**Background**

Locksmiths, hardware shops and key counters copy house and car keys while the customer waits. They need a semi-automatic bench machine for duplicating keys: it follows a pattern key and mills the same cuts into a blank. Shop assistants will use it after a short introduction.

**Goals**

- Copy shoulder-located cylinder keys: blades up to 35 mm long and 2 to 3 mm thick, roots down to 3.8 mm from the key's back, heads up to 40 mm long.
- Also take wide blades, and double-sided car and wafer keys, which have no plain back.
- Copied cuts within 0.1 mm of the pattern, in depth and along the blade.
- Depth setting adjustable by at least 0.5 mm each way, in steps of 0.05 mm or finer.
- Full-depth cuts in 2 mm brass at a hand feed of 10 mm/s.
- Working hand force below 50 N; every control that moves the keys survives 150 N.
- While keys are loaded, they stay at least 25 mm from the cutter without being held there.
- The copy can be deburred on the same machine.

**Constraints**

- Standard key cutter, 57.15 mm diameter, 6.35 mm wide, 12.7 mm bore, run at 1,000 to 1,400 rpm.
- 115 V, 60 Hz, from an earthed 15 A outlet.
- Counter space 600 mm wide, 500 mm deep and 300 mm high, including the sweep of all controls but not the cord.
- One person carries it: 25 kg at most.
- Drive out of reach of fingers in use; cutter covered from above, with the cut in view.
- Up to 50 keys a day, about a minute of running each, indoors, among brass chips.
- 400 machines a year.
- The maker is a small machine builder with general machining, sheet-metal work and assembly. Regional suppliers offer casting, forging, welding, extrusion, plastics moulding and forming, heat treatment, springs, coating and catalogue parts.

# The design

**What the deepest cut asks for**

An 8.5 mm blade cut to a 3.8 mm root loses 4.7 mm. In 2 mm brass at 10 mm/s that is 94 mm³/s, and at about 1.5 J/mm³ it takes 141 W. I choose a 186 W motor. At 1,150 rpm the cutter's rim runs at 3.4 m/s, so full power means 54 N at the teeth. The other load case is a hand leaning on a control with 150 N.

**Two motions on one shaft**

The two keys must move together, sideways for the feed and towards the tools for depth. A cross slide would do it, but depth plus the 25 mm loading distance needs about 30 mm of rearward travel, on ways that lie under the chips. I let a cast carriage swing on a round shaft instead, and let the shaft slide in bronze bushes. Swung down by 38 degrees, the jaws stand 32 mm from the cutter, and a sprung pin drops into the shaft to hold them there.

The shaft is 20 mm steel. With 125 mm between the bushes, 150 N in the middle bends it by about 0.004 mm. At 12 mm diameter it would still be only 0.03 mm, but the 8 mm cross hole that I need would leave 2 mm of metal on each side; here it leaves 6 mm. The screw in that hole anchors a torsion spring that lifts the carriage. Its dog point runs in a groove of the main base, so the shaft slides but cannot turn. It works hard: 150 N on the handle, 88 mm from the shaft, puts about 460 N on the dog.

For the feed, pushing the carriage directly would take up to 54 N if the side thrust reached the rim force, which is over the limit. A lever with its ball 158 mm from the pivot drives a 24 mm arm and a link. The carriage moves at most 26 mm per radian, so the hand feels 54 x 26 / 158 = 9 N plus friction. The stroke is 40 mm, ended by two ribs in the lever box.

**Two keys held and located alike**

Stylus and cutter stand 93 mm apart, and so do the vises. With 40 mm jaws this leaves a 53 mm gap, where the head of the blank hangs. Each vise has a square seat, so the jaws can be lifted and turned to four faces: plain ledges 3 and 6 mm deep, and two pairs of V-ribs for grooved keys. The key sits off centre under the clamping stud, which would tip the upper jaw. A square guide with 0.15 mm of play limits this to about 0.75 degrees on a 3 mm key.

A stop screw ends the swing. On each machine it is set with a feeler gauge to leave 0.6 mm between jaws and cutter, so on the 3 mm ledge the cutter reaches to 3.6 mm from the key's back. The two jaws are clamped flush for this, because the upper one's play could falsify the gap by 0.075 mm.

A hinged gauge sets both shoulders. Its two prongs are milled in one set-up after bending, 93 mm apart. Casting, bushes and spacers add up to more scatter than I can allow, so a shim behind the cutter is picked on each machine, in 0.1 mm steps.

For depth, a thumbwheel on an M4 thread moves the stylus in its slot: 0.7 mm a turn over 28 ticks is 0.025 mm each. A washer and screw then clamp the stylus.

**Turning the cutter within 600 mm**

A motor in line with the spindle would run the cutter at 1,725 rpm, above its range. It would also stretch the machine to about 640 mm, because the lever sweeps 129 mm past the left side. I put the motor behind, with a V-belt from a 50.8 mm to a 76.2 mm pulley: 1,725 x 50.8 / 76.2 = 1,150 rpm. The motor slides on its slotted foot to tension the belt.

The 16 mm spindle runs in two sintered bronze bushes under an oil cup. The cutter pulley's hub points outward, which brings the belt within 19 mm of the middle of the right bush. An assumed belt pull of 120 N then loads that bush with 185 N; with the hub inward it would be 231 N. The cutter's nut has a left-hand thread, which the cut tightens. A nylon brush on the spindle's other end deburrs the copy.

Everything stands on a 2 mm steel tray. A cast tray with 8 mm walls would weigh about 8.2 kg against 3.1 kg for the sheet tray and its stiffening channel, and would take the machine to 26.7 kg. The channel ties the motor's bolts to four of the main base's five, so that belt tension does not bend the deck alone.

**Making 400 a year**

Main base, carriage and lever box are sand-cast iron: patterns pay at this volume, and iron is stiff. They get draft, about 2 mm of stock on machined faces, and bores in line. Tray, channel, guards and electrical cover are laser-cut and bent from one thickness each, with holes clear of the bends. Shafts, rods and small round parts are turned from bar; the spindle and carriage shaft are ground. The jaws are milled from 16MnCr5, case-hardened and ground, so their pockets have rounded corners. The hood is thermoformed ABS, with draft and its openings routed afterwards; an injection mould that size is too much tooling for 400. Over the cutter it carries a clear polycarbonate shield, bent hot. The wing nuts are melamine, moulded over brass inserts.

Motor, cutter, belt, brush, sintered bushes, thrust bearings, ball knobs, feet, switch, breaker and fasteners are bought.

**From bare tray to closed hood**

The tray gets its clinch nuts, earth stud, channel and feet. On the bench, the main base takes its bushes, spindle and cutter. The carriage, with vises and spring, is held between the cheeks while the shaft is passed through, then rings, spring screw, trigger and handle follow, and after them stylus and gauge. Base and lever box are bolted down and the link is pinned. Then come motor, belt, guards, brush and wiring. The hood drops over its started screws, and the feed lever goes in last.

**Against the brief**

- Blade length 35 mm: met with 40 mm of travel, or 39 mm if the cast stop ribs come out thick.
- Root 3.8 mm: not shown, with only 0.04 mm to spare at the key's lower face. That face lies 3 mm below the cutter's axis, where the round cutter falls back 0.16 mm. With the stop screw set to leave 0.6 mm at the jaws, the cutter reaches 3 + 0.6 + 0.16 = 3.76 mm; with 0.7 mm it would miss by 0.06 mm. Spindle and carriage shaft each have 0.04 mm of play in their bushes, so a smaller gap at the jaws has to be worked out before release.
- Thickness and heads: met, as the closed jaws leave 1.2 mm at the ledges, and 40 mm heads hang in a 53 mm gap.
- Wide and grooved keys: the 6 mm ledge lets the cutter reach to 6.8 mm from a wide key's back, and the ribs grip only where more than 1.2 mm is left between the grooves. Both have to be checked on the keys to be copied. Keys that locate by their tip, as some car keys do, are not provided for: the gauge needs a tip stop, unless the buyer can do without, which is still to be asked.
- Depth within 0.1 mm: missed at the upper face of thick keys, elsewhere to be tested. At the key's lower face the same curvature makes deep cuts about 0.12 mm high against shallow ones; setting the stylus two ticks deep splits this, with little to spare. At the upper face of a 3 mm key, shallow cuts come out about 0.25 mm high, because the carriage is still tilted by about 4 degrees there. The carriage shaft must go straight below the spindle, the key's middle level with the spindle, and the stylus be rounded like the cutter. That costs a new main base and carriage, and lever box, tray and hood must follow the shaft; the layout has to be worked out, and the loading distance with it.
- Position within 0.1 mm: to be tested. The shim steps alone use 0.05 mm.
- Depth setting: met, 1.4 mm each way in 0.025 mm ticks. The thumbwheel has 0.1 mm of backlash, so it is set from one side.
- Feed in brass: 141 W needed of 186 W; to be tested.
- Hand force: about 9 N plus friction at the lever; I estimate under 20 N at the handle, to be tested.
- 150 N on the controls: to be tested. The lever rod sees 225 MPa. The handle's 6.4 mm neck sees 360 MPa and needs drawn bar, which the model doesn't name yet. The torque arm hangs on one M5 screw: 24 N m over half its 9 mm seat pull that with about 5.3 kN, so its strength class and tightening must be fixed first.
- Loading distance: met, 32 mm, latched.
- Deburring: the brush stands in a window of the hood and runs at 4.6 m/s; how well it takes off the burr is to be tested.
- Cutter fit and speed: met, a 12.68 mm seat and 1,150 rpm.
- Supply: met, 115 V, with a 7 A breaker. The plain switch alone would let the machine restart after a power cut, and one with no-volt release needs more room than the tray has. So the plug is a ground-fault interrupter with manual reset: it opens when the power fails, and stays open until its button is pressed. The machine must be switched off before that, or the cutter starts at once. That hazard stays open until a no-volt switch has found a place outside the tray.
- Space: met, about 492 x 450 x 249 mm with all controls swept.
- Mass: met, 21.6 kg. The only hand-hold is in the left side; the right needs one too.
- Guarding: two steel sheets and the hood enclose the belt, and the shield covers the cutter; finger access, and the view of the cut past the upper jaw, are to be tested. The hood stays open around the cutter where the keys pass. Keys may be loaded there with the motor left on, so a switch on the main base, pressed by the lowered carriage, must stop it; how long the cutter coasts is to be tested. The switch's place has to be worked out, because the carriage must press it anywhere along 40 mm of travel and can swing 26 degrees past its latch. So has the restart when the carriage is let up again. For the brush, the empty carriage is let up.
- Duty: the loaded bush runs at about 0.7 MPa m/s, moderate for oiled bronze; wear is to be tested, also that of the carriage's bushes and the dog's groove among brass chips.

Two more compromises: the trigger knob passes 1 mm from the handle when pulled, and the wing nuts are for hand tightening only.

**Cuts too high, and a cutter that runs unasked**

The model that follows doesn't have the shaft's new place, the switch under the carriage or the no-volt switch yet, and all three hold up its release. The stop screw is drawn before it is set, with 0.7 mm at the jaws.

design.py (build123d, millimetres) builds the pieces and their assembly, and ends with product, the parts list, where each made piece names the folder of its shop programs. Its other words: bodies: what moves as one, the first standing still; joins: how the copies of a body hold; joints: a tree, each at 0 in the pose drawn; after: joints that move first; holds_by: the pair that keeps a setting, or hand, or load; stops: copies that meet at the end of a range; loops: pins that close a linkage; couples: gears, screws, belts and cables; followers: pushed along until they touch; springs: their two ends; cables: drawn only; order: each copy with the way it comes from, and how far; show: about six seconds of the product at work; comes_out: pulls right out; pushed: stays until it is moved on; in_place: wound, tied or threaded where it sits; yearly: how many are made in a year; spec: the ratings, loads, sizes and flows of such a product; turn: leaves its place by turning. Part 1 of 3:

FILE: design.py
"""Semi-automatic key duplicating machine. Origin: on the floor, under the sub-base's front left corner."""

from functools import cache
from math import acos, atan2, degrees, hypot, radians, sqrt, tan

from build123d import *


# Sub-base
TRAY_W, TRAY_D, TRAY_T, TRAY_R = 320, 358, 2, 2
DECK, RIM = 32, 3
UNDER_DECK = DECK - TRAY_T
FLANGE_Z = 17  # height of screws and panel parts in the flanges
GRIP_Y = (141, 238, 254)  # hand-hold in the left side
FOOT_X, FOOT_Y = 16, 11.5
FOOT_D, FOOT_H = 15, 5  # rubber buffer under a steel spacer
FEET = [(FOOT_X, FOOT_Y), (TRAY_W - FOOT_X, 20), (FOOT_X, TRAY_D - FOOT_Y), (TRAY_W - FOOT_X, TRAY_D - FOOT_Y)]
SWITCH_X, SWITCH_W, SWITCH_H, SWITCH_PITCH = 257, 32, 14, 47
GLAND_X, GLAND_Z, BREAKER_X, CORD_D = 243, 15.5, 273, 8
MOTOR_GLAND_AT, EARTH_AT = (252, 303), (236, 328)
DUCT_X, DUCT_T, DUCT_EAR, DUCT_EAR_Y = (226, 291), 1, 14, (45, 325)  # cover under the wiring
DUCT_SCREWS = [(x, y) for x in (DUCT_X[0] - 9, DUCT_X[1] + 9) for y in (62, 310)]
CLINCH = {4: (5.4, 7.9, 2), 6: (8.7, 11, 4)}  # self-clinching nuts: hole, body, height

# Cutter, stylus and the two vises that face them
CUTTER_D, CUTTER_T, CUTTER_BORE = 57.15, 6.35, 12.7  # standard key cutter, 2 1/4 x 1/4 x 1/2 inch
TEETH, TOOTH_FROM, TOOTH_DEPTH = 72, 19, 0.8
LAND = 0.3  # at the tips of cutter and stylus
SPACING = 93
STYLUS_X = 121
CUTTER_X = STYLUS_X + SPACING
SPINDLE_Y, SPINDLE_Z = 93, 139
TIP_Y = SPINDLE_Y - CUTTER_D / 2

# Spindle, along its axis from the cutter's flat face
SPINDLE_D, SPINDLE_SEAT, SPINDLE_FLAT, CUTTER_SEAT = 16, 20, 6.5, 12.68
SPACER_D, SPACER_T, NUT_H = 28, 3, 10
BUSH_FLANGE, WAVE_GAP, SHIM_T = 2, 1.2, 1.2
SPACING_SHIM = 0.5  # picked from 0.1 to 1, to set the cutter as far from the stylus as the prongs of the gauge are apart
SHOULDER = CUTTER_T + SPACING_SHIM + SPACER_T
POST_FROM, POST_TO, POST_R = SHOULDER + BUSH_FLANGE, 58, 16
BRUSH_AT, BRUSH_D, BRUSH_W = 104, 76, 20
OIL_X = CUTTER_X + 28
PULLEY_FROM = POST_TO + BUSH_FLANGE + WAVE_GAP + 2 * SHIM_T
FLATS = {1: (PULLEY_FROM + 14, BRUSH_AT - 2), -1: (BRUSH_AT - 13, BRUSH_AT - 2)}  # for the set screw and a 13 mm spanner
PLAY, TIGHT = 0.04, 0.05  # running fit, press fit

# Drive: NEMA 48 motor, 3L-180 belt
BELT_W, BELT_H, GROOVE_ANGLE, GROOVE_DEPTH, RIM_W = 9.5, 5.6, 33, 8, 14
BIG_PULLEY, SMALL_PULLEY, HUB_D, HUB_L = 76.2, 50.8, 36, 20
BELT_X = CUTTER_X + PULLEY_FROM + RIM_W / 2
MOTOR_D, MOTOR_L, MOTOR_SHAFT, MOTOR_H, MOTOR_FOOT = 143, 190, 12.7, 76.2, 3
MOTOR_X, MOTOR_Y, MOTOR_Z = 254, 217, DECK + MOTOR_H
BOLT_LINES = (MOTOR_X - 133.5, MOTOR_X - 63.5)
MOTOR_BOLTS = [(x, MOTOR_Y + y) for x in BOLT_LINES for y in (-54, 54)]
GUARD_T, GUARD_FOOT, GUARD_TOP, GUARD_REAR = 2, 20, 186, 190
GUARD_X = (262, 295)  # the two sheets that keep fingers from the belt, by the faces toward it
GUARD_SCREWS = [(GUARD_X[0] - 11, y) for y in (140, 180)] + [(GUARD_X[1] + 15, y) for y in (77, 147)]

# Main base
STOCK, DRAFT = 2, 1.5  # castings: machining stock, draft
BASE_FRONT, BASE_REAR, BASE_FLANGE = 20, 130, 42
CHEEK_X, CHEEK_TOP = ((88, 108), (239, 255)), 106
CHEEK_SEAT_X, CHEEK_SEAT_D = (90.5, 252.5), 30
BED = [(21, 36), (36, 59), (68, 62), (80, 104), (92, 104)]  # chip slope and crest
BASE_BOLTS, BOLT_WELL_D, BOLT_WELL_Z = [(x, 28.5) for x in (121, 219)], 18, 37
BASE_TAPS, BASE_TAP_L = [(BOLT_LINES[1], 35), *[(x, 123) for x in BOLT_LINES]], 16
POST_X, POST_Y, POST_TOP, POST_CUT = (105, 139), (80.5, 112), 143.7, 114  # stylus post

# Channel under the deck: the bolts of main base and motor go through its flanges
CHANNEL_X, CHANNEL_Y, CHANNEL_EAR = (BOLT_LINES[0] + 14, BOLT_LINES[1] - 14), (14, 344), 24
CHANNEL_BOLTS = [(x, 330) for x in BOLT_LINES]
UNDER_CHANNEL = UNDER_DECK - TRAY_T

# Carriage shaft
SHAFT_D, SHAFT_SEAT, SHAFT_Y, SHAFT_Z = 20, 24, 48, 82
SHAFT_X, SHAFT_L = 74, 195
SLOT_L, SLOT_W = 16, 7
# The spring screw goes through the shaft. Its dog point runs in a groove of the main base, and keeps the shaft from turning
SPRING_SCREW_L, SPRING_SCREW_OUT, DOG_D, DOG_L = 45, 14.5, 5.5, 4
DOG_Y = SHAFT_Y - SPRING_SCREW_OUT + SPRING_SCREW_L
LATCH_D, LATCH_FLOOR, LATCH_ASIDE = 6.8, 4, 0.35  # the 6 mm trigger pin rests on one flank of its hole
BUSH_L = (25, 16)
STROKE = (-18, 22)
RING_T, RING_GROOVE, RING_TURN, RING_ROOM = 1.2, 18, 25, 2.2  # the rings stay clear of the bushes: the lever box ends the stroke
LUG_X = (CHEEK_SEAT_X[0] - BUSH_FLANGE + BUSH_L[0] - STROKE[0] + RING_ROOM, CHEEK_SEAT_X[1] + BUSH_FLANGE - BUSH_L[1] - STROKE[1] - RING_ROOM)

# Carriage, about the shaft's axis as it stands when raised: x along it, y to the rear, z up
TILT, OVERTRAVEL = 38, 26  # latched down; further down with the trigger held out
PLATE_Z, TRACK_Z, BAR_Y = (36, 43), 32, -16
POCKET, POCKET_H, POCKET_R = 28, 4.8, 3.5  # in the lower jaw, ground to fit the square seat
SEAT, SEAT_H, SEAT_R, SEAT_LEAD = POCKET - PLAY, 4, 6, 0.8  # only its flats bear
TRACK = TIP_Y - SHAFT_Y - 0.5  # the plate's rear edge
STOP_X, STOP_Z = 142, 16  # the stop screw meets the main base with the jaws 0.7 short of the cutter, however the stylus is set; on each machine it is set to 0.6
JAW, JAW_R = 40, 1
VISE_X, VISE_Y = (119, 119 + SPACING), TRACK - 0.2 - JAW / 2
LUG_R, LUG_FRONT, WINDOW_X, LUG_FACED = 17, -23, (152, 203), 21
HANDLE_X, HANDLE_Y, HANDLE_Z, HANDLE_L = 152, LUG_FRONT + 2, 31, 47
TRIGGER_X, TRIGGER_ANGLE, TRIGGER_SEAT, TRIGGER_PULL = 142, 25, 21, 4.5
TRIGGER_L, TRIGGER_FLATS, TRIGGER_FLAT_L = 7, 12, 5
TRIGGER_END, TRIGGER_STEP, PIN_NOSE = -10.5, 4.5, (-15, -6)
COIL_X, COIL_R, COIL_WIRE, COIL_PITCH, COIL_LOOP = 182, 12, 2, 2.2, 5.2
COIL_LEG_AT, COIL_LEG = 48, 39.9
COIL_ANGLE = 5 * 360 + COIL_LEG_AT + 180 + TILT

# Vise, up from the carriage's plate
LEDGE_Z, STEP, JAW_TOP = 11, 1.2, 36
LEDGE_REAR, LEDGE_FRONT, LEDGE_SIDE = 3, 6, 7  # depth of the standard face, the wide face and the two ribbed faces
KEY_RIBS = {-1: (0.8, 0.4), 1: (0.6, 0.3)}  # height and crest of the ribs that grip a key's groove: left for car keys, right for wafer keys
GUIDE, GUIDE_ROOM, GUIDE_TOP, GUIDE_R, GUIDE_ROOF, JAW_BORE = 19.85, 20, 26, 4, 26.7, 8.4  # a tall guide keeps the upper jaw level on the key, and clear of the stud
SPRING_SEAT, SPRING_ROOM, THRUST_Z, THRUST_H, THRUST_ROOM = 15.5, 12.5, 30, 4, 22
STUD_Z, STUD_L, STUD_THREADS = -6.5, 53, (10.5, 20)
WING_L, WING_W, WING_END, WING_H, WING_Z, WING_TURN, RIBS = 46, 20, 8, 20, 38, 36, 7
INSERT_D, INSERT_L, INSERT_TAP = 13, 21, 14
VISE_OPEN, VISE_LIFT = 12.75, SEAT_H + 0.5  # until the wing nut leaves the stud; until the jaws turn to another face

# Lever box
BOX_X, BOX_Y, BOX_TOP, BOX_SHOULDER = (6, 79), (18, 68), 114, (48, 94)
BOX_FLANGE_Y, BOX_FLANGE_TO, BOX_FLANGE, BOX_NOTCH = (3, 80), (17.5, 69.5), 38, (75, 88)
BOX_ROOM_Y = (28.5, 60.5)
BOX_SCREWS = [(x, y) for y in (FOOT_Y, 74.5) for x in (FOOT_X, 65)]
LEVER_X, LEVER_Z, LEVER_LEAN, LEVER_L, ROD_D, ROD_THREAD = 47, 73, 27, 149, 10, 12
LEVER_HUB, LEVER_Y = 22, 11.5
ROD_SEAT = -7  # the rod goes past the middle of the hub
JOURNALS, JOURNAL_SEATS, BOX_BACK, BOX_BACK_FROM = (12, 8), (16, 12), 66.5, 54.5
ARM_R, ARM_W, ARM_T, ARM_SEAT, ARM_SCREW_SEAT = 24, 12, 12, 4, -4.5
RIB_SPAN, RIB_H = (13, 25), 8  # where along the arm it meets the ribs that end the stroke
LINK_L, LINK_W, LINK_T, PIVOT_D = 36, 10, 6, 7
LINK_Y = SHAFT_Y - LINK_T / 2
ARM_Y = LINK_Y - 0.1 - ARM_T
LEVER_BUSH_L = 12  # the front bush is pressed flush with its spot face
LEVER_FACE = ARM_Y - LEVER_BUSH_L
LINK_DROP = LEVER_Z + ARM_R - SHAFT_Z
LINK_PIN_X = LEVER_X + sqrt(LINK_L**2 - LINK_DROP**2)
LID_L, LID_W, LID_T, LID_PITCH, LID_AT = 33, 17, 4, 20, (61.5, 30)

# Stylus and key gauge
STYLUS_W, STYLUS_H, STYLUS_L, STYLUS_Z = 6, 12, 62, 132
STYLUS_MID = STYLUS_X + STYLUS_W / 2
NOSE_W, NOSE_L = 8.5, 13
ROLLER_D, ROLLER_L, ROLLER_BORE = 14, 11, 9
ROLLER_Y = SHAFT_Y + TRACK + 0.3 + ROLLER_D / 2  # it keeps the jaws off a stylus that is set forward
BINDER_AT, BINDER_D, BINDER_T = (132.5, 99), 19, 4
ADJUST_X, ADJUST_Y, ADJUST_Z, ADJUST_D, ADJUST_HEAD, ADJUST_L = 113.5, 115, 138, 20, 3.9, 15
TICKS, TICK_FROM, TICK_DEPTH = 28, 7, 0.25  # 0.025 mm of depth each
NOTCH, NOTCH_H = (ADJUST_Y - TIP_Y - 0.05, ADJUST_Y - TIP_Y + ADJUST_HEAD + 0.05), 3  # in the stylus's left side, for that screw's head
HINGE_Y, HINGE_Z, KNUCKLE_R = 85, 125, 6
BLOCK_T, BLOCK_H, HINGE_BORE, BLOCK_SCREW = 10, 24, 5.03, 18.5
BLOCK_X = (POST_X[0] - 0.2 - BLOCK_T, POST_X[1] + 0.2)
GAUGE_T, GAUGE_R, GAUGE_BEND = 3, 3, 185
PRONG_X, PRONG_W, PRONG_L, PRONG_ANGLE, PRONG_STOCK = 84, 9, 18, 42, 0.5
PRONG_FROM = 178  # the milled edges begin below the bend, where the keys' shoulders meet them
GAUGE_SWING = 75.2
STOP_PIN_D, STOP_PIN_Z = 4, 135
STOP_PIN_Y = HINGE_Y + 2 + STOP_PIN_D / 2
HOOK_X, HOOK_Z, ANCHOR_Z = 152.5, 135, 122  # the spring holds the gauge up; lowered, it pulls through the hinge, and the gauge lies on the keys
BRACKET_X, BRACKET_Y, BRACKET_T, BRACKET_SCREWS, BRACKET_SEAT = 134.5, 128, 2, (88, 98), 80

# Hood, by its inside; the skirts run on to the forming tool's base plate
HOOD_WALL, HOOD_TOP, HOOD_FOOT, HOOD_RIM = 2.5, 190, -6, 4
SKIRT_GAP, SKIRT_DRAFT, SPACER_H = 0.35, 2.5, 0.8  # nylon washers fill the gap behind the screws
ROOF = HOOD_TOP + 1
VENT_Y, VENT_Z, VENT_W = (189, 272), (144, 156, 168), 3
TAB_X, TAB_Y, REAR_TABS = 300, 119, (60, 200)
SHIELD_X, SHIELD_Y, SHIELD_T, SHIELD_R, SHIELD_ANGLE, SHIELD_LIP = (192, 257), (82, 140), 2, 10, 22, 36
SHIELD_SCREWS, OIL_HOLE = [(x, 131) for x in (208, 245)], 16
# Routed openings. In the front: from and to in x and z, and how far to the rear each is cut
FRONT_OPENINGS = {"switch": ((240, 288), (-6, DECK + SKIRT_GAP), 45), "brush": ((307, 372), (120, 178), 64), "lever box": ((-12, 100), (-6, 35), 85),
                  "foot of the cheek": ((205, 256), (-6, 70), 70), "head of the cheek": ((205, 256), (52, 112), 73),
                  "carriage": ((83, 227), (-6, 114), 124), "stylus": ((104, 159), (100, 158), 124), "thumbwheel": ((101, 135), (100, 162), 124),
                  "cutter": ((192, 227), (100, 182), 124)}
OPENING_R, HAND_HOLD_TOP = 7.5, 36
CORD_OPENING = (GLAND_X - 15, BREAKER_X + 15), (-2, 29)
SHAFT_GAP_AT, SHAFT_GAP_L, SHAFT_GAP_W = (259, 54.5, 98), 43, 21  # in the belt guard's left wall

UP, DOWN, LEFT, RIGHT, FRONT, REAR = (0, 0, 1), (0, 0, -1), (-1, 0, 0), (1, 0, 0), (0, -1, 0), (0, 1, 0)
LOW = (Align.CENTER, Align.CENTER, Align.MIN)


def disc(d, z0, z1, at=(0, 0), mode=Mode.ADD):
    with Locations((*at, z0)):
        Cylinder(d / 2, z1 - z0, align=LOW, mode=mode)


def block(x, y, z, mode=Mode.ADD):
    with Locations((x[0], y[0], z[0])):
        Box(x[1] - x[0], y[1] - y[0], z[1] - z[0], align=Align.MIN, mode=mode)


def hole(d, at, along, depth):
    """A plain hole that starts at a point and runs along a direction."""
    with Locations(Plane(at, z_dir=along)):
        Cylinder(d / 2, depth, align=LOW, mode=Mode.SUBTRACT)


def outline(*corners):
    """A face from corners (x, y) or (x, y, radius)."""
    with BuildSketch(mode=Mode.PRIVATE) as s:
        Polygon(*[c[:2] for c in corners], align=None)
        for x, y, r in (c for c in corners if len(c) > 2):
            fillet(s.vertices().sort_by_distance((x, y, 0))[0], r)
    return s.face() if s.face().normal_at().Z > 0 else -s.face()


def pad(x, y, z, r):
    """A rounded rectangle that lies at height z."""
    return Pos(0, 0, z) * outline((x[0], y[0], r), (x[1], y[0], r), (x[1], y[1], r), (x[0], y[1], r))


def square(side, z, r, at=(0, 0)):
    return pad(around(at[0], side), around(at[1], side), z, r)


def round_face(d, z):
    return Plane.XY.offset(z) * Face(Wire.make_circle(d / 2))


def slot(plane, at, length, width, turn=0):
    with BuildSketch(mode=Mode.PRIVATE) as s:
        with Locations(at):
            SlotOverall(length, width, rotation=turn)
    return plane * s.face()


def inside_corners(part):
    """The edges at which two faces meet in a hollow."""
    found = []
    for edge in part.edges():
        normals = [face.normal_at(edge @ 0.5) for face in part.faces() if edge in face.edges()]
        if normals[0].dot(normals[-1]) < 0.95 and all(part.is_inside(edge @ 0.5 + (normals[0] - normals[1]) * k) for k in (-0.2, 0.2)):
            found.append(edge)
    return found


def rims(part, *heights):
    """The largest circular edge at each height."""
    circles = part.edges().filter_by(GeomType.CIRCLE)
    return [max((e for e in circles if abs(e.arc_center.Z - z) < 0.001), key=lambda e: e.radius) for z in heights]


def around(middle, width):
    return middle - width / 2, middle + width / 2


def along_x(x, y=0, z=0):
    return Plane.YZ.shift_origin((0, y, z)).offset(x).location


def along_y(x, y, z):
    return Plane((x, y, z), x_dir=UP, z_dir=REAR).location


def facing(at, way):
    return Plane(at, z_dir=way).location


def make_sub_base():
    knee, relief, gap = TRAY_R + TRAY_T, TRAY_R + TRAY_T + 1, TRAY_T + 0.3
    with BuildPart() as p:
        for inset, radius, mode in ((0, knee, Mode.ADD), (TRAY_T, TRAY_R, Mode.SUBTRACT)):
            with BuildPart(mode=mode) as skin:
                block((inset, TRAY_W - inset), (inset, TRAY_D - inset), (RIM, DECK - inset))
                fillet(skin.edges().group_by(Axis.Z)[-1], radius)
        # Front and rear flange lap over the sides. The corners are relieved for the brake, not round
        for x in (0, TRAY_W):
            for y in (0, TRAY_D):
                block(around(x, 2 * relief), around(y, 2 * relief), (DECK - relief, DECK), Mode.SUBTRACT)
                block(around(x, 2 * relief), sorted(abs(y - k) for k in (TRAY_T, gap)), (RIM, DECK), Mode.SUBTRACT)
        grip = outline((GRIP_Y[0], RIM), (GRIP_Y[2], RIM), (GRIP_Y[1], DECK - relief), (GRIP_Y[1], DECK), (GRIP_Y[0], DECK))
        extrude(Plane.YZ * grip, relief, mode=Mode.SUBTRACT)
        block(around(SWITCH_X, SWITCH_W), (0, TRAY_T), around(FLANGE_Z, SWITCH_H), Mode.SUBTRACT)
        for d, places in ((5.5, FEET + BOX_SCREWS[1:]), (6.6, BASE_BOLTS + BASE_TAPS + MOTOR_BOLTS + CHANNEL_BOLTS), (16.3, [MOTOR_GLAND_AT]), (4, [EARTH_AT]),
                          (CLINCH[4][0], DUCT_SCREWS + GUARD_SCREWS)):
            for at in places:
                disc(d, UNDER_DECK, DECK, at, Mode.SUBTRACT)
        for x in around(SWITCH_X, SWITCH_PITCH):
            hole(3.4, (x, 0, FLANGE_Z), REAR, TRAY_T)
        for d, x, z in ((16.3, GLAND_X, GLAND_Z), (10.3, BREAKER_X, FLANGE_Z)):
            hole(d, (x, TRAY_D, z), FRONT, TRAY_T)
        for at, way in tab_screws():
            hole(CLINCH[4][0], at, -Vector(way), TRAY_T)
    return p.part


def tab_screws():
    """Where the hood's screws enter the sub-base, and the way their heads face. The rear two are"""
    return [((0, TAB_Y, FLANGE_Z), LEFT), ((TAB_X, 0, FLANGE_Z), FRONT), *[((x, TRAY_D, FLANGE_Z), REAR) for x in REAR_TABS]]


def hat(x, y, ear, t):
    """A channel with two flanges that lie against the underside of the deck."""
    (x0, x1), top = x, UNDER_DECK
    section = outline((x0 - ear, top), (x0 + t, top, 2 * t), (x0 + t, RIM + t, t), (x1 - t, RIM + t, t), (x1 - t, top, 2 * t), (x1 + ear, top),
                      (x1 + ear, top - t), (x1, top - t, t), (x1, RIM, 2 * t), (x0, RIM, 2 * t), (x0, top - t, t), (x0 - ear, top - t))
    extrude(Plane.XZ.offset(-y[0]) * section, y[1] - y[0], dir=REAR)


def make_channel():
    with BuildPart() as p:
        hat(CHANNEL_X, CHANNEL_Y, CHANNEL_EAR, TRAY_T)
        for d, places in ((6.6, BASE_BOLTS[:1] + BASE_TAPS), (CLINCH[6][0], MOTOR_BOLTS + CHANNEL_BOLTS)):
            for at in places:
                disc(d, UNDER_CHANNEL, UNDER_DECK, at, Mode.SUBTRACT)
    return p.part


def make_electrical_cover():
    with BuildPart() as p:
        hat(DUCT_X, (TRAY_T + 0.5, TRAY_D - TRAY_T - 0.5), DUCT_EAR, DUCT_T)
        for y in ((0, DUCT_EAR_Y[0]), (DUCT_EAR_Y[1], TRAY_D)):
            block((0, TRAY_W), y, (UNDER_DECK - 3 * DUCT_T, UNDER_DECK), Mode.SUBTRACT)
        for at in DUCT_SCREWS:
            disc(4.5, UNDER_DECK - DUCT_T, UNDER_DECK, at, Mode.SUBTRACT)
    return p.part


def make_guard(k, side):
    """An upright sheet beside the belt, with this outline and a foot that is bent away from the belt."""
    x, way, t = GUARD_X[k], 2 * k - 1, GUARD_T
    toe = x + way * (GUARD_FOOT - 4 * (way < 0))
    with BuildPart() as p:
        extrude(Plane.XZ * outline((x, 220), (x, DECK, 2 * t), (toe, DECK), (toe, DECK + t), (x + way * t, DECK + t, t), (x + way * t, 220)), TRAY_D, dir=REAR)
        extrude(Plane.YZ * side, TRAY_W, dir=RIGHT, mode=Mode.INTERSECT)
        for at in GUARD_SCREWS:
            disc(4.5, DECK, DECK + t, at, Mode.SUBTRACT)
    return p.part

def make_inner_guard():
    """It reaches over the spindle post."""
    post, front, knee = SPINDLE_Y + POST_R + 8, SPINDLE_Y - 12, DECK + 3 * GUARD_T
    return make_guard(0, outline((BASE_REAR + 3, DECK), (GUARD_REAR, DECK), (GUARD_REAR, GUARD_TOP, 4), (front, GUARD_TOP, 8), (front, SPINDLE_Z + POST_R + 4, 2),
                                 (post, SPINDLE_Z + POST_R + 4, 22), (post, knee, 2), (BASE_REAR + 3, knee)))


def make_outer_guard():
    """It shuts the belt off from the brush's window."""
    knee = DECK + 3 * GUARD_T
    with BuildPart() as p:
        add(make_guard(1, outline((70, DECK), (155, DECK), (155, knee), (GUARD_REAR, knee, 4), (GUARD_REAR, GUARD_TOP, 4), (150, GUARD_TOP), (36, 211, 61), (18, knee, 2), (70, knee))))
        hole(HUB_D + 5, (0, SPINDLE_Y, SPINDLE_Z), RIGHT, TRAY_W)
    return p.part

def base_hollow():  # under the chip slope
    floor = DECK - STOCK
    with BuildPart(mode=Mode.PRIVATE) as p:
        extrude(pad((CHEEK_X[0][1] + 3, CHEEK_X[1][0] - 8), (41, 86), floor, 8), BED[1][1] - 8 - floor, taper=5)
        fillet(p.edges().group_by(Axis.Z)[-1], 4)
    return p.part


@cache
def base_casting():
    floor, lean = DECK - STOCK, tan(radians(DRAFT))
    with BuildPart() as p:
        extrude(pad((CHEEK_X[0][0] + 1, CHEEK_X[1][1] - 1), (60, BASE_REAR), floor, 6), BASE_FLANGE - floor, taper=DRAFT)
        # Chip slope, rising to a crest between the posts
        bed = outline((BED[0][0] - 0.2, floor), BED[0], (*BED[1], 6), (*BED[2], 8), (*BED[3], 4), (*BED[4], 4), (BED[4][0] + 4, floor))
        extrude(Plane.YZ.offset(CHEEK_X[0][0] + 8) * bed, CHEEK_X[1][0] - CHEEK_X[0][0])
        # Cheeks
        for (x0, x1), (left, right), rear in zip(CHEEK_X, ((1.5, 4.5), (2.5, 1.5)), (104, 86)):
            with BuildPart() as cheek:
                loft([pad((x0, x1), (BASE_FRONT, rear), floor, 2), pad((x0 + left, x1 - right), (BASE_FRONT + 4, rear - 2), CHEEK_TOP, 2)])
                fillet(cheek.edges().group_by(Axis.Z)[-1], 1.5)
        # Stylus post
        top = POST_TOP + STOCK
        spread = STOCK + (top - floor) * lean - 0.5
        extrude(pad((POST_X[0] - spread, POST_X[1] + spread), (POST_Y[0] - spread, POST_Y[1] + spread), floor, 6), top - floor, taper=DRAFT)
        # Spindle post
        top = SPINDLE_Z + POST_R
        spread = (top - floor) * lean
        with BuildPart():
            side = outline((SPINDLE_Y - POST_R - spread, floor), (SPINDLE_Y - POST_R, top, POST_R - 0.5), (SPINDLE_Y + POST_R, top, POST_R - 0.5), (SPINDLE_Y + POST_R + spread, floor))
            extrude(Plane.YZ.offset(CUTTER_X) * side, POST_TO + 10)
            split(bisect_by=Plane((CUTTER_X + POST_FROM - 1.5, 0, top), z_dir=(1, 0, -lean)))
            split(bisect_by=Plane((CUTTER_X + POST_TO + 1.5, 0, top), z_dir=(-1, 0, -lean)))
        fillet(inside_corners(p.part), 2)
        add(base_hollow(), mode=Mode.SUBTRACT)
    return p.part


def base_tracks():
    """The floors of the three pockets that are milled from the front, each as long as the stroke and what runs in it."""
    def groove(y, width):
        return slot(Plane.XZ.offset(-y), (COIL_X + sum(STROKE) / 2, SHAFT_Z), STROKE[1] - STROKE[0] + width + 4, width)

    stop = pad((STOP_X + STROKE[0] - 9, STOP_X + STROKE[1] + 9), (SHAFT_Z + STOP_Z - 9, POST_CUT + 8), -POST_Y[0], 7.5)
    return Plane.XZ * stop, groove(DOG_Y - DOG_L + 0.5, 12), groove(DOG_Y + 1, DOG_D + 0.1)


def make_main_base():
    with BuildPart() as p:
        add(base_casting())
        split(bisect_by=Plane.XY.offset(DECK))
        for at in BASE_BOLTS:
            disc(BOLT_WELL_D, BOLT_WELL_Z, CHEEK_TOP, at, Mode.SUBTRACT)
            disc(6.6, DECK, BOLT_WELL_Z, at, Mode.SUBTRACT)
        for at in BASE_TAPS:
            disc(6, DECK, DECK + BASE_TAP_L, at, Mode.SUBTRACT)
        for floor in base_tracks():
            extrude(floor, 10, dir=FRONT, mode=Mode.SUBTRACT)
        # Seats of the carriage shaft's bushes
        hole(SHAFT_SEAT, (0, SHAFT_Y, SHAFT_Z), RIGHT, TRAY_W)
        for x, way in zip(CHEEK_SEAT_X, (-1, 1)):
            hole(CHEEK_SEAT_D, (x, SHAFT_Y, SHAFT_Z), (way, 0, 0), 5)
        # Spindle post: faces, bore and oil hole
        for x in (CUTTER_X + POST_FROM - 8, CUTTER_X + POST_TO):
            block((x, x + 8), around(SPINDLE_Y, 50), around(SPINDLE_Z, 2 * POST_R + 2), Mode.SUBTRACT)
        hole(SPINDLE_SEAT, (CUTTER_X, SPINDLE_Y, SPINDLE_Z), RIGHT, POST_TO)
        disc(6, SPINDLE_Z, SPINDLE_Z + POST_R + 1, (OIL_X, SPINDLE_Y), Mode.SUBTRACT)
        # Stylus post: faces, slot and holes
        with BuildPart(mode=Mode.SUBTRACT):
            block((POST_X[0] - 8, POST_X[1] + 8), (POST_Y[0] - 8, POST_Y[1] + 8), (POST_CUT, POST_TOP + 5))
            block(POST_X, POST_Y, (POST_CUT, POST_TOP), Mode.SUBTRACT)
        block((POST_X[0] - 5, POST_X[1] + 8), (POST_Y[1], POST_Y[1] + 8), (BRACKET_SEAT, POST_CUT), Mode.SUBTRACT)
        block(around(STYLUS_MID, STYLUS_W + PLAY), POST_Y, (STYLUS_Z, POST_TOP), Mode.SUBTRACT)
        hole(5, (*BINDER_AT, POST_TOP), DOWN, 16)
        hole(4, (ADJUST_X, POST_Y[1], ADJUST_Z), FRONT, 18)
        for z in BRACKET_SCREWS:
            hole(4, (BRACKET_X, POST_Y[1], z), FRONT, 12)
        hole(HINGE_BORE, (POST_X[0], HINGE_Y, HINGE_Z), RIGHT, POST_X[1] - POST_X[0])
        hole(STOP_PIN_D, (POST_X[0], STOP_PIN_Y, STOP_PIN_Z), RIGHT, 10)
    return p.part


def lever_angle(feed):
    dx, dz = LINK_PIN_X + feed - LEVER_X, SHAFT_Z - LEVER_Z
    reach = hypot(dx, dz)
    return degrees(atan2(dx, dz) - acos((ARM_R**2 + reach**2 - LINK_L**2) / (2 * ARM_R * reach)))


def box_room():
    """The hollow of the lever box, open below and to the right"""
    floor, top, (y0, y1) = DECK - STOCK, BOX_TOP - 6, BOX_ROOM_Y
    with BuildPart(mode=Mode.PRIVATE) as p:
        side = outline((y0, floor - 12), (y0, top, 3), (BOX_SHOULDER[0] + 0.5, top, 3), (y1, BOX_SHOULDER[1] + 1, 3), (y1, floor - 12))
        extrude(Plane.YZ.offset(BOX_X[0] + 7) * side, BOX_X[1] - BOX_X[0] + 8)
        fillet([e for e in p.edges().group_by(Axis.X)[0] if e.center().Z > floor], 2.5)
        # Two ribs on the front wall stop the torque arm
        for feed, flank in zip(STROKE, around(0, ARM_W)):
            near, far = (Vector(flank, s).rotate(Axis.Z, -lever_angle(feed)) + (LEVER_X, LEVER_Z) for s in RIB_SPAN)
            rib = outline((near.X, floor - 12), (near.X, near.Y), (far.X, far.Y), (far.X, floor - 12))
            extrude(Plane.XZ.offset(-y0) * rib, RIB_H, dir=REAR, mode=Mode.SUBTRACT)
        fillet([e for e in p.edges().filter_by(Axis.Z).group_by(Axis.Y)[0] if abs(e.center().X - LEVER_X) < RIB_SPAN[1] + 1], 2)
    return p.part


@cache
def box_pattern():
    floor, top = DECK - STOCK, BOX_TOP + STOCK
    with BuildPart() as p:
        extrude(pad(BOX_X, (BOX_Y[0] - 0.2, BOX_Y[1] + 1.2), floor, 2), top - floor, taper=1)
        split(bisect_by=Plane((0, BOX_SHOULDER[0], BOX_TOP), z_dir=(0, BOX_SHOULDER[1] - BOX_TOP, BOX_SHOULDER[0] - BOX_BACK - 1)))
        extrude(pad((BOX_X[0] - 0.5, BOX_X[1] + 0.5), BOX_FLANGE_Y, floor, 2), BOX_FLANGE + STOCK - floor, taper=1)
        fillet(inside_corners(p.part), 2)
    return p.part


def box_notch():
    """The link's pin is driven through it."""
    return Plane.XZ.offset(-BOX_ROOM_Y[0] - 1) * pad((BOX_NOTCH[0], BOX_X[1] + 5), (BOX_FLANGE, BOX_NOTCH[1]), 0, 3.5)


def make_lever_box():
    with BuildPart() as p:
        add(box_pattern())
        add(box_room(), mode=Mode.SUBTRACT)
        block((0, TRAY_W), (0, TRAY_D), (DECK, BOX_TOP), Mode.INTERSECT)
        for y in ((0, BOX_FLANGE_TO[0]), (BOX_FLANGE_TO[1], TRAY_D)):
            block((0, TRAY_W), y, (BOX_FLANGE, BOX_FLANGE + 5), Mode.SUBTRACT)
        extrude(box_notch(), BOX_ROOM_Y[0], dir=FRONT, mode=Mode.SUBTRACT)
        for at in BOX_SCREWS:
            disc(5.5, DECK, BOX_FLANGE, at, Mode.SUBTRACT)
        hole(LEVER_HUB + 3, (LEVER_X, LEVER_FACE, LEVER_Z), FRONT, 5)
        hole(JOURNAL_SEATS[0], (LEVER_X, 0, LEVER_Z), REAR, SHAFT_Y)
        hole(JOURNAL_SEATS[1], (LEVER_X, 0, LEVER_Z), REAR, TRAY_D)
        block((0, TRAY_W), (BOX_BACK, TRAY_D), (BOX_BACK_FROM, BOX_TOP), Mode.SUBTRACT)
        hole(10, (*LID_AT, BOX_TOP), DOWN, 10)  # for grease
        for side in around(0, LID_PITCH):
            hole(3, (LID_AT[0] + side, LID_AT[1], BOX_TOP), DOWN, 9)
            hole(3, (LEVER_X, BOX_BACK, LEVER_Z + side), FRONT, 7)
    return p.part


def make_cover_plate():
    with BuildPart() as p:
        with BuildSketch():
            RectangleRounded(LID_L, LID_W, 6)
            with GridLocations(LID_PITCH, 0, 2, 1):
                Circle(1.7, mode=Mode.SUBTRACT)
        extrude(amount=LID_T)
    return p.part


def make_lever_shaft():
    """Along z from the hub's back face; the arm stands toward +x."""
    start = LEVER_FACE - WAVE_GAP
    arm, rod = ARM_Y - start, LEVER_Y - start
    with BuildPart() as p:
        disc(LEVER_HUB, -19, 0)
        chamfer(rims(p, -19), 4)
        disc(JOURNALS[0] - PLAY, 0, arm + ARM_T - 1)
        disc(JOURNALS[1] - PLAY, 0, BOX_BACK - 0.5 - start)
        chamfer(rims(p, 0, BOX_BACK - 0.5 - start), 0.5)
        # Seats of the arm and of its screw's head
        block((ARM_SEAT, 10), (-10, 10), (arm, arm + ARM_T + 1), Mode.SUBTRACT)
        block((-10, ARM_SCREW_SEAT), (-10, 10), (arm + 1, arm + ARM_T + 1), Mode.SUBTRACT)
        hole(5.3, (10, 0, arm + ARM_T / 2), LEFT, 20)
        way = Vector(1, 0, 0).rotate(Axis.Z, -LEVER_LEAN)
        hole(ROD_D + 0.1, way * ROD_SEAT + (0, 0, rod), way, LEVER_HUB)
        hole(6, (0, 0, rod), way.rotate(Axis.Z, 90), LEVER_HUB)  # for the set screw
    return p.part


def make_torque_arm():
    with BuildPart() as p:
        block(around(0, ARM_W), around(0, ARM_T), (ARM_SEAT, ARM_R + ARM_W / 2))
        hole(5, (0, 0, ARM_SEAT), UP, 12)
        hole(PIVOT_D, (0, -ARM_T / 2, ARM_R), REAR, ARM_T)
    return p.part


def make_link():
    with BuildPart() as p:
        with BuildSketch():
            SlotCenterPoint((LINK_L / 2, 0), (0, 0), LINK_W)
        extrude(amount=LINK_T)
        disc(5, 0, LINK_T, mode=Mode.SUBTRACT)
        disc(4.3, 0, LINK_T, (LINK_L, 0), Mode.SUBTRACT)
    return p.part


def make_rod(length, threaded_root):
    """Feed lever and carriage handle: M8 for the ball."""
    with BuildPart() as p:
        disc(ROD_D, 0, length)
        for z, way in [(length, 1), (0, -1)][:1 + threaded_root]:
            disc(6.4, *sorted((z, z + 2 * way)))
            disc(8, *sorted((z + 2 * way, z + ROD_THREAD * way)))
        chamfer(rims(p, -ROD_THREAD * threaded_root, length + ROD_THREAD), 0.8)
    return p.part


def make_feed_lever():
    return make_rod(LEVER_L, False)


def make_carriage_handle():
    return make_rod(HANDLE_L, True)


LATCH_WAY = Vector(-1, 0, 0).rotate(Axis.Z, TILT - TRIGGER_ANGLE)  # in the carriage shaft's section
LATCH_AT = LATCH_WAY * LATCH_FLOOR + LATCH_WAY.rotate(Axis.Z, 90) * LATCH_ASIDE + (0, 0, TRIGGER_X - SHAFT_X)


def shaft_slot():
    """Its mouth is flared for the link."""
    half = [(SLOT_W / 2 + 5, -8, 3), (SLOT_W / 2, 2), (SLOT_W / 2, SLOT_L, 3)]
    return Plane.XZ.offset(SHAFT_D / 2) * outline(*half, *[(-x, *rest) for x, *rest in half[::-1]])


def make_carriage_shaft():
    """Along z from the slotted end; +y is up."""
    with BuildPart() as p:
        disc(SHAFT_D - PLAY, 0, SHAFT_L)
        chamfer(rims(p, 0, SHAFT_L), 0.8)
        for x in (LUG_X[0] - RING_T - 0.05, LUG_X[1] - 0.05):
            disc(SHAFT_D, x - SHAFT_X, x - SHAFT_X + RING_T + 0.1, mode=Mode.SUBTRACT)
            disc(RING_GROOVE, x - SHAFT_X, x - SHAFT_X + RING_T + 0.1)
        extrude(shaft_slot(), SHAFT_D, dir=REAR, mode=Mode.SUBTRACT)
        for d, x in ((4, LINK_PIN_X), (8, COIL_X)):
            hole(d, (-SHAFT_D / 2, 0, x - SHAFT_X), RIGHT, SHAFT_D)
        hole(LATCH_D, LATCH_AT, LATCH_WAY, 10)
    return p.part


@cache
def carriage_casting():
    """Drawn from its parting, which is upright and passes through the shaft's axis."""
    (z0, z1), (x0, x1) = PLATE_Z, (VISE_X[0] - JAW / 2, VISE_X[1] + JAW / 2)
    seat, boss, left, right = z1 + SEAT_H + STOCK, HANDLE_X + 8, LUG_X[0] - STOCK - 1, LUG_X[1] + STOCK + 1.5
    face = outline((x0, z0), (left, z0, 3), (left, -LUG_R - 1), (WINDOW_X[0], -LUG_R - 1), (WINDOW_X[0], HANDLE_Z - 8, 3), (boss, HANDLE_Z - 8, 4), (boss, z0, 2),
                   (WINDOW_X[1], z0, 2), (WINDOW_X[1], -LUG_R - 1), (right, -LUG_R - 1), (right, z0, 3), (x1, z0), (x1, seat), (x1 - JAW + 3, seat), (x1 - JAW, z1 + STOCK, 2),
                   (x0 + JAW, z1 + STOCK, 2), (x0 + JAW - 3, seat), (x0, seat))
    with BuildPart() as p:
        extrude(Plane.XZ * face, -LUG_FRONT, taper=1)
        extrude(-(Plane.XZ * face), TRACK + 1.5, taper=1)
        # The lugs are round below the shaft, and a bar ties their front corners
        side = outline((LUG_FRONT, 60), (LUG_FRONT, -4), (-5.9, -LUG_R, LUG_R - 0.1), (TRACK + 1.5, -LUG_R, LUG_R), (TRACK + 1.5, 60))
        extrude(Plane.YZ * side, TRAY_W, mode=Mode.INTERSECT)
        bar = outline((LUG_FRONT + 0.5, 1.5), (LUG_FRONT + 0.5, -3.5), (BAR_Y, -8.5), (BAR_Y, 2))
        extrude(Plane.YZ.offset(WINDOW_X[0] - 2) * bar, WINDOW_X[1] - WINDOW_X[0] + 4)
    return p.part


TRIGGER_WAY = Vector(0, -1, 0).rotate(Axis.X, -TRIGGER_ANGLE)  # in the carriage


def make_carriage():
    with BuildPart() as p:
        add(carriage_casting())
        block((0, TRAY_W), (-JAW, JAW), (PLATE_Z[1], 60), Mode.SUBTRACT)
        block((0, TRAY_W), (TRACK, JAW), (TRACK_Z, 60), Mode.SUBTRACT)
        for x in VISE_X:
            extrude(square(SEAT, PLATE_Z[1], SEAT_R, (x, VISE_Y)), SEAT_H)
            chamfer(p.edges(Select.LAST).group_by(Axis.Z)[-1], SEAT_LEAD)
            hole(8, (x, VISE_Y, PLATE_Z[1] + SEAT_H), DOWN, 16)
        for x in (LUG_X[0] - 5, LUG_X[1]):
            block((x, x + 5), (-JAW, JAW), (-JAW, LUG_FACED), Mode.SUBTRACT)
        hole(SHAFT_D, (0, 0, 0), RIGHT, TRAY_W)
        hole(ROD_D + 2, (HANDLE_X, HANDLE_Y, HANDLE_Z), FRONT, 5)
        hole(8, (HANDLE_X, HANDLE_Y, HANDLE_Z), REAR, 17)
        hole(12, (STOP_X, TRACK, STOP_Z), REAR, 5)
        hole(5, (STOP_X, TRACK, STOP_Z), FRONT, 17)
        hole(10, (TRIGGER_X, 0, 0), TRIGGER_WAY, TRIGGER_SEAT)
        hole(15, TRIGGER_WAY * TRIGGER_SEAT + (TRIGGER_X, 0, 0), TRIGGER_WAY, 15)
    return p.part


def make_carriage_spring():
    """Two coils round the x axis, joined by a loop that hooks round the screw. The close-wound coils are drawn as rings"""
    r, end = COIL_WIRE / 2, COIL_LOOP + COIL_PITCH * COIL_ANGLE / 360
    with BuildPart() as p:
        for side in (-1, 1):
            with Locations(along_x(min(side * (COIL_LOOP - r - 0.05), side * (end + r + 0.05)))):
                Cylinder(COIL_R + r + 0.05, end - COIL_LOOP + COIL_WIRE + 0.1, align=LOW)
                Cylinder(COIL_R - r - 0.05, end - COIL_LOOP + COIL_WIRE + 0.1, align=LOW, mode=Mode.SUBTRACT)
            with Locations(Rot(COIL_LEG_AT, 0, 0) * Pos(side * end, COIL_R, 0)):
                Cylinder(r, COIL_LEG, align=LOW)
        with Locations(Rot(180 - TILT, 0, 0) * Pos(0, COIL_R, 0) * Rot(-90, 0, 0)):
            Torus(COIL_LOOP, r, major_angle=180, align=None)
    return p.part


def make_trigger_body():
    """Along z from its seat, outward. M10 x 1."""
    with BuildPart() as p:
        disc(10, TRIGGER_END, -1.6)
        disc(8.6, -1.6, 0)
        disc(14, 0, TRIGGER_L)
        chamfer(rims(p, TRIGGER_END, TRIGGER_L), 0.6)
        disc(6.1, TRIGGER_END, TRIGGER_STEP, mode=Mode.SUBTRACT)
        disc(3.7, TRIGGER_STEP, TRIGGER_L, mode=Mode.SUBTRACT)
        with Locations((0, 0, TRIGGER_L)), GridLocations(0, TRIGGER_FLATS + 2, 1, 2):
            Box(14, 2, 2 * TRIGGER_FLAT_L, mode=Mode.SUBTRACT)
    return p.part


def make_trigger_pin():
    with BuildPart() as p:
        disc(6, *PIN_NOSE)
        disc(4.4, PIN_NOSE[1], TRIGGER_STEP - TRIGGER_PULL)  # guides the spring, and ends the pull
        disc(3.6, TRIGGER_STEP - TRIGGER_PULL, TRIGGER_L)
        disc(2.3, TRIGGER_L, 8.3)
        disc(3, 8.3, 14)
        chamfer(rims(p, PIN_NOSE[0], 14), 0.4)
    return p.part


def make_trigger_knob():
    with BuildPart() as p:
        with BuildSketch(Plane.XZ):
            Polygon((0, 0), (4.5, 0), (4.5, 6), (9.5, 12), (9.5, 15), (0, 15), align=None)
        revolve(axis=Axis.Z)
        chamfer(rims(p, 15), 0.6)
        disc(3, 0, 10, mode=Mode.SUBTRACT)
    return p.part


def make_vise_stud():
    with BuildPart() as p:
        disc(8, 0, STUD_L)
        chamfer(rims(p, 0, STUD_L), 0.8)
    return p.part


def land():
    """The raised middle of the lower jaw. A plain key's back lies against its front or rear edge."""
    return around(0, JAW - 2 * LEDGE_SIDE), (LEDGE_FRONT - JAW / 2, JAW / 2 - LEDGE_REAR)

def key_ribs(z, way):
    """Leaves a V-rib along the left and the right edge of a gripping face, whose metal lies toward `way`."""
    for side, (height, crest) in KEY_RIBS.items():
        relief = [(LEDGE_SIDE, 0), (LEDGE_SIDE, height), (2 * height + crest, height), (height + crest, 0)]
        for corners in (relief, [(height, 0), (0, height), (0, 0)]):
            section = outline(*[(side * (JAW / 2 - inset), z + way * depth) for inset, depth in corners])
            extrude(Plane.XZ * section, JAW / 2, both=True, mode=Mode.SUBTRACT)


def recess(face, depth):
    """A pocket in a piece that is hardened: its floor is rounded into its walls."""
    pocket = extrude(face, depth, mode=Mode.PRIVATE)
    add(pocket.fillet(0.5, pocket.edges().group_by(Axis.Z)[-1 if depth > 0 else 0]), mode=Mode.SUBTRACT)

def make_lower_jaw():
    with BuildPart() as p:
        extrude(square(JAW, 0, JAW_R), LEDGE_Z)
        key_ribs(LEDGE_Z, -1)
        extrude(pad(*land(), LEDGE_Z, JAW_R), STEP)
        extrude(square(GUIDE, LEDGE_Z, GUIDE_R), GUIDE_TOP - LEDGE_Z)
        fillet(p.faces().filter_by_position(Axis.Z, LEDGE_Z + STEP, LEDGE_Z + STEP)[0].inner_wires()[0].edges(), 0.5)
        recess(square(POCKET, 0, POCKET_R), POCKET_H)
        chamfer(p.faces().sort_by(Axis.Z)[0].inner_wires()[0].edges(), 0.5)
        disc(JAW_BORE, 0, GUIDE_TOP, mode=Mode.SUBTRACT)
        recess(round_face(SPRING_ROOM, GUIDE_TOP), SPRING_SEAT - GUIDE_TOP)
    return p.part


def make_upper_jaw():
    face = LEDGE_Z + STEP
    with BuildPart() as p:
        extrude(square(JAW, face, JAW_R), JAW_TOP - face)
        chamfer(p.edges().group_by(Axis.Z)[-1], 0.4)
        recess(square(GUIDE_ROOM, face, GUIDE_R), GUIDE_ROOF - face)
        chamfer(p.faces().sort_by(Axis.Z)[0].inner_wires()[0].edges(), 0.5)
        key_ribs(face, 1)
        disc(JAW_BORE, face, JAW_TOP, mode=Mode.SUBTRACT)
        recess(round_face(THRUST_ROOM, JAW_TOP), THRUST_Z - JAW_TOP)
    return p.part


def make_wing_insert():
    with BuildPart() as p:
        collar = WING_Z - THRUST_Z - THRUST_H
        disc(16, -collar, 0)
        disc(INSERT_D, 0, INSERT_L - collar)
        chamfer(rims(p, -collar, INSERT_L - collar), 0.5)
        disc(8, -collar, INSERT_TAP + 2 - collar, mode=Mode.SUBTRACT)
    return p.part


@cache
def wing_body():
    a, b, e, lean = WING_L / 2, WING_W / 2, WING_END / 2, 2
    with BuildPart() as p:
        extrude(outline((-e, -a, 1.5), (e, -a, 1.5), (b, 0, 6), (e, a, 1.5), (-e, a, 1.5), (-b, 0, 6)), WING_H, taper=lean)
        # Flutes in the four flanks
        for sx in (-1, 1):
            for sy in (-1, 1):
                out = Vector(sx * a, sy * (b - e)).normalized()
                for k in range(RIBS):
                    share = (k + 1.4) / (RIBS + 1.8)
                    at = Vector(sx * (b + (e - b) * share), sy * a * share) + out * 0.6
                    up = Vector(0, 0, 1) - out * tan(radians(lean))
                    hole(2.4, at - up, up, WING_H + 2)
    return p.part


def make_wing_nut():
    with BuildPart() as p:
        add(wing_body())
        top = INSERT_L - (WING_Z - THRUST_Z - THRUST_H)
        with BuildPart(mode=Mode.SUBTRACT) as room:
            disc(INSERT_D, 0, top)
            chamfer(rims(room, top), 0.5)
    return p.part


def stylus_plan(stock=0):
    """Seen from above, with stock on the faces that are ground."""
    w = STYLUS_W + stock
    return outline((0, -stock), (STYLUS_L, -stock), (STYLUS_L, w), (NOSE_L - stock, w, 3.2), (NOSE_L + STYLUS_W - NOSE_W, NOSE_W), (NOSE_W - LAND - stock, NOSE_W), (0, LAND + stock))


def make_stylus():
    """Lies on its flat left side, which is in the plane z = 0: the tip is at x = 0, and +y is up."""
    with BuildPart() as p:
        extrude(Plane.XZ * stylus_plan(), STYLUS_H, dir=REAR)
        hole(3, (ROLLER_Y - TIP_Y, 0, STYLUS_W / 2), REAR, STYLUS_H)
        block(NOTCH, (0, STYLUS_H), (0, NOTCH_H), Mode.SUBTRACT)
    return p.part


def make_guide_roller():
    with BuildPart() as p:
        disc(ROLLER_D, 0, ROLLER_L)
        chamfer(rims(p, 0, ROLLER_L), 0.5)
        disc(ROLLER_BORE, 0, ROLLER_L, mode=Mode.SUBTRACT)
    return p.part


def make_roller_bush():
    with BuildPart() as p:
        disc(ROLLER_BORE + 3, -1.5, 0)
        disc(ROLLER_BORE - PLAY, 0, ROLLER_L + 0.2)
        disc(3.2, -1.5, ROLLER_L + 0.2, mode=Mode.SUBTRACT)
    return p.part


def make_binding_washer():
    with BuildPart() as p:
        disc(BINDER_D, 0, BINDER_T)
        chamfer(rims(p, BINDER_T), 0.8)
        disc(5.3, 0, BINDER_T, mode=Mode.SUBTRACT)
    return p.part


def make_adjusting_screw():
    """Its knurled head stands above the post, where a finger rolls it through the hood's opening. The ticks are read against the stylus's top."""
    with BuildPart() as p:
        disc(4, -ADJUST_L, 0)
        disc(ADJUST_D, 0, ADJUST_HEAD)
        chamfer(rims(p, -ADJUST_L), 0.5)
        tick = extrude(slot(Plane.XY, (TICK_FROM + 2, 0), 4.6, 0.6), TICK_DEPTH, taper=45, mode=Mode.PRIVATE)
        with PolarLocations(0, TICKS):
            add(tick, mode=Mode.SUBTRACT)
    return p.part


def gauge_blank():
    """Its front face is the plane y = 0."""
    left, right, foot = PRONG_X - PRONG_STOCK, PRONG_X + SPACING - PRONG_STOCK, HINGE_Z + KNUCKLE_R
    bar, legs = GAUGE_BEND - 2, (POST_X[0] - 0.5, POST_X[1] + 1.5)
    plate = outline((left + 4, foot), (legs[0], foot), (legs[0], 172, 16), (legs[1], 172, 16), (legs[1], foot), (156, foot), (156, 147, 3), (right + PRONG_W, 168, 3), (right + PRONG_W, GAUGE_BEND),
                    (right, GAUGE_BEND), (right, PRONG_FROM - 2, 2), (152, 163, 12), (134, bar, 14), (left + PRONG_W, bar), (left + PRONG_W, GAUGE_BEND), (left, GAUGE_BEND), (left, PRONG_FROM - 2))
    with BuildPart() as p:
        extrude(Plane.XZ * plate, -GAUGE_T)
        for x in (left, right):
            root = Pos(0, 0, GAUGE_BEND) * outline((x, 0), (x + PRONG_W, 0), (x + PRONG_W, GAUGE_T), (x, GAUGE_T))
            bend = Axis((0, GAUGE_T + GAUGE_R, GAUGE_BEND), LEFT)
            revolve(root, bend, PRONG_ANGLE)
            extrude(root.rotate(bend, PRONG_ANGLE), PRONG_L)
        for x in BLOCK_X:
            hole(3, (x + BLOCK_T / 2, 0, HINGE_Z + BLOCK_SCREW), REAR, GAUGE_T)
        hole(2, (HOOK_X, 0, HOOK_Z), REAR, GAUGE_T)
    return p.part


def prong_cuts():
    return [slot(Plane.XZ, (x - 4, PRONG_FROM + PRONG_L), 2 * PRONG_L + 8, 8, 90) for x in (PRONG_X, PRONG_X + SPACING)]


def make_key_gauge():
    """The keys' shoulders are set against the prongs' left edges, which are milled in one set-up after bending."""
    with BuildPart() as p:
        add(gauge_blank())
        for cut in prong_cuts():
            extrude(cut, 2 * PRONG_L, dir=REAR, mode=Mode.SUBTRACT)
    return p.part


def make_hinge_block():
    """The gauge's foot stands on the ledge, flush with the knuckle."""
    r = KNUCKLE_R
    with BuildPart() as p:
        with BuildSketch():
            Circle(r)
            Polygon((-r, 0), (2, 0), (2, BLOCK_H), (GAUGE_T - r, BLOCK_H), (GAUGE_T - r, r), (-r, r), align=None)
        extrude(amount=BLOCK_T)
        disc(HINGE_BORE, 0, BLOCK_T, mode=Mode.SUBTRACT)
        hole(3.4, (2, BLOCK_SCREW, BLOCK_T / 2), LEFT, 5)
        hole(3, (0, 0, BLOCK_T / 2), FRONT, r)  # for the set screw
    return p.part


def make_spring_bracket():
    t, (y0, y1), knee = BRACKET_T, (POST_Y[1], BRACKET_Y), BRACKET_SCREWS[1] + 12
    low, top = BRACKET_SCREWS[0] - 6, ANCHOR_Z + 4
    with BuildPart() as p:
        side = outline((y0, low), (y0 + t, low), (y0 + t, knee, t), (y1 + t, knee, 2 * t), (y1 + t, top), (y1, top), (y1, knee + t, t), (y0, knee + t, 2 * t))
        extrude(Plane.YZ.offset(BRACKET_X - 4) * side, HOOK_X - BRACKET_X + 8)
        block((BRACKET_X + 7, TRAY_W), (0, TRAY_D), (low, ANCHOR_Z - 4), Mode.SUBTRACT)
        for z in BRACKET_SCREWS:
            hole(4.3, (BRACKET_X, y0, z), REAR, t)
        hole(2.5, (HOOK_X, y1, ANCHOR_Z), REAR, t)
    return p.part


def make_cutter_shaft():
    nose, end = -SPACER_T - NUT_H - 1, BRUSH_AT + BRUSH_W - 2
    with BuildPart() as p:
        disc(12, nose, -3)  # M12 x 1.25, left-hand
        disc(10.2, -3, -1)
        disc(CUTTER_SEAT, -1, SHOULDER)
        disc(SPINDLE_D - PLAY, SHOULDER, BRUSH_AT)
        disc(12.6, BRUSH_AT, end)
        chamfer(rims(p, nose), 0.9)
        chamfer(rims(p, BRUSH_AT, end), 0.4)
        for side, span in FLATS.items():
            block((-10, 10), sorted((side * SPINDLE_FLAT, side * 10)), span, Mode.SUBTRACT)
        hole(8, (0, 0, end), DOWN, 17)
    return p.part


def make_cutter_spacer():
    """Hardened and ground: the inner one runs on the left bush's flange."""
    with BuildPart() as p:
        disc(SPACER_D, 0, SPACER_T)
        chamfer(rims(p, 0), 0.5)
        disc(13, 0, SPACER_T, mode=Mode.SUBTRACT)
    return p.part


def vee(r, depth):
    """Section of a 3L belt or its groove: radius and offset of each corner."""
    top, bottom = BELT_W / 2, BELT_W / 2 - depth * tan(radians(GROOVE_ANGLE / 2))
    return (r, -top), (r, top), (r - depth, bottom), (r - depth, -bottom)


SET_SCREW_Z = -(HUB_L + RIM_W / 2) / 2
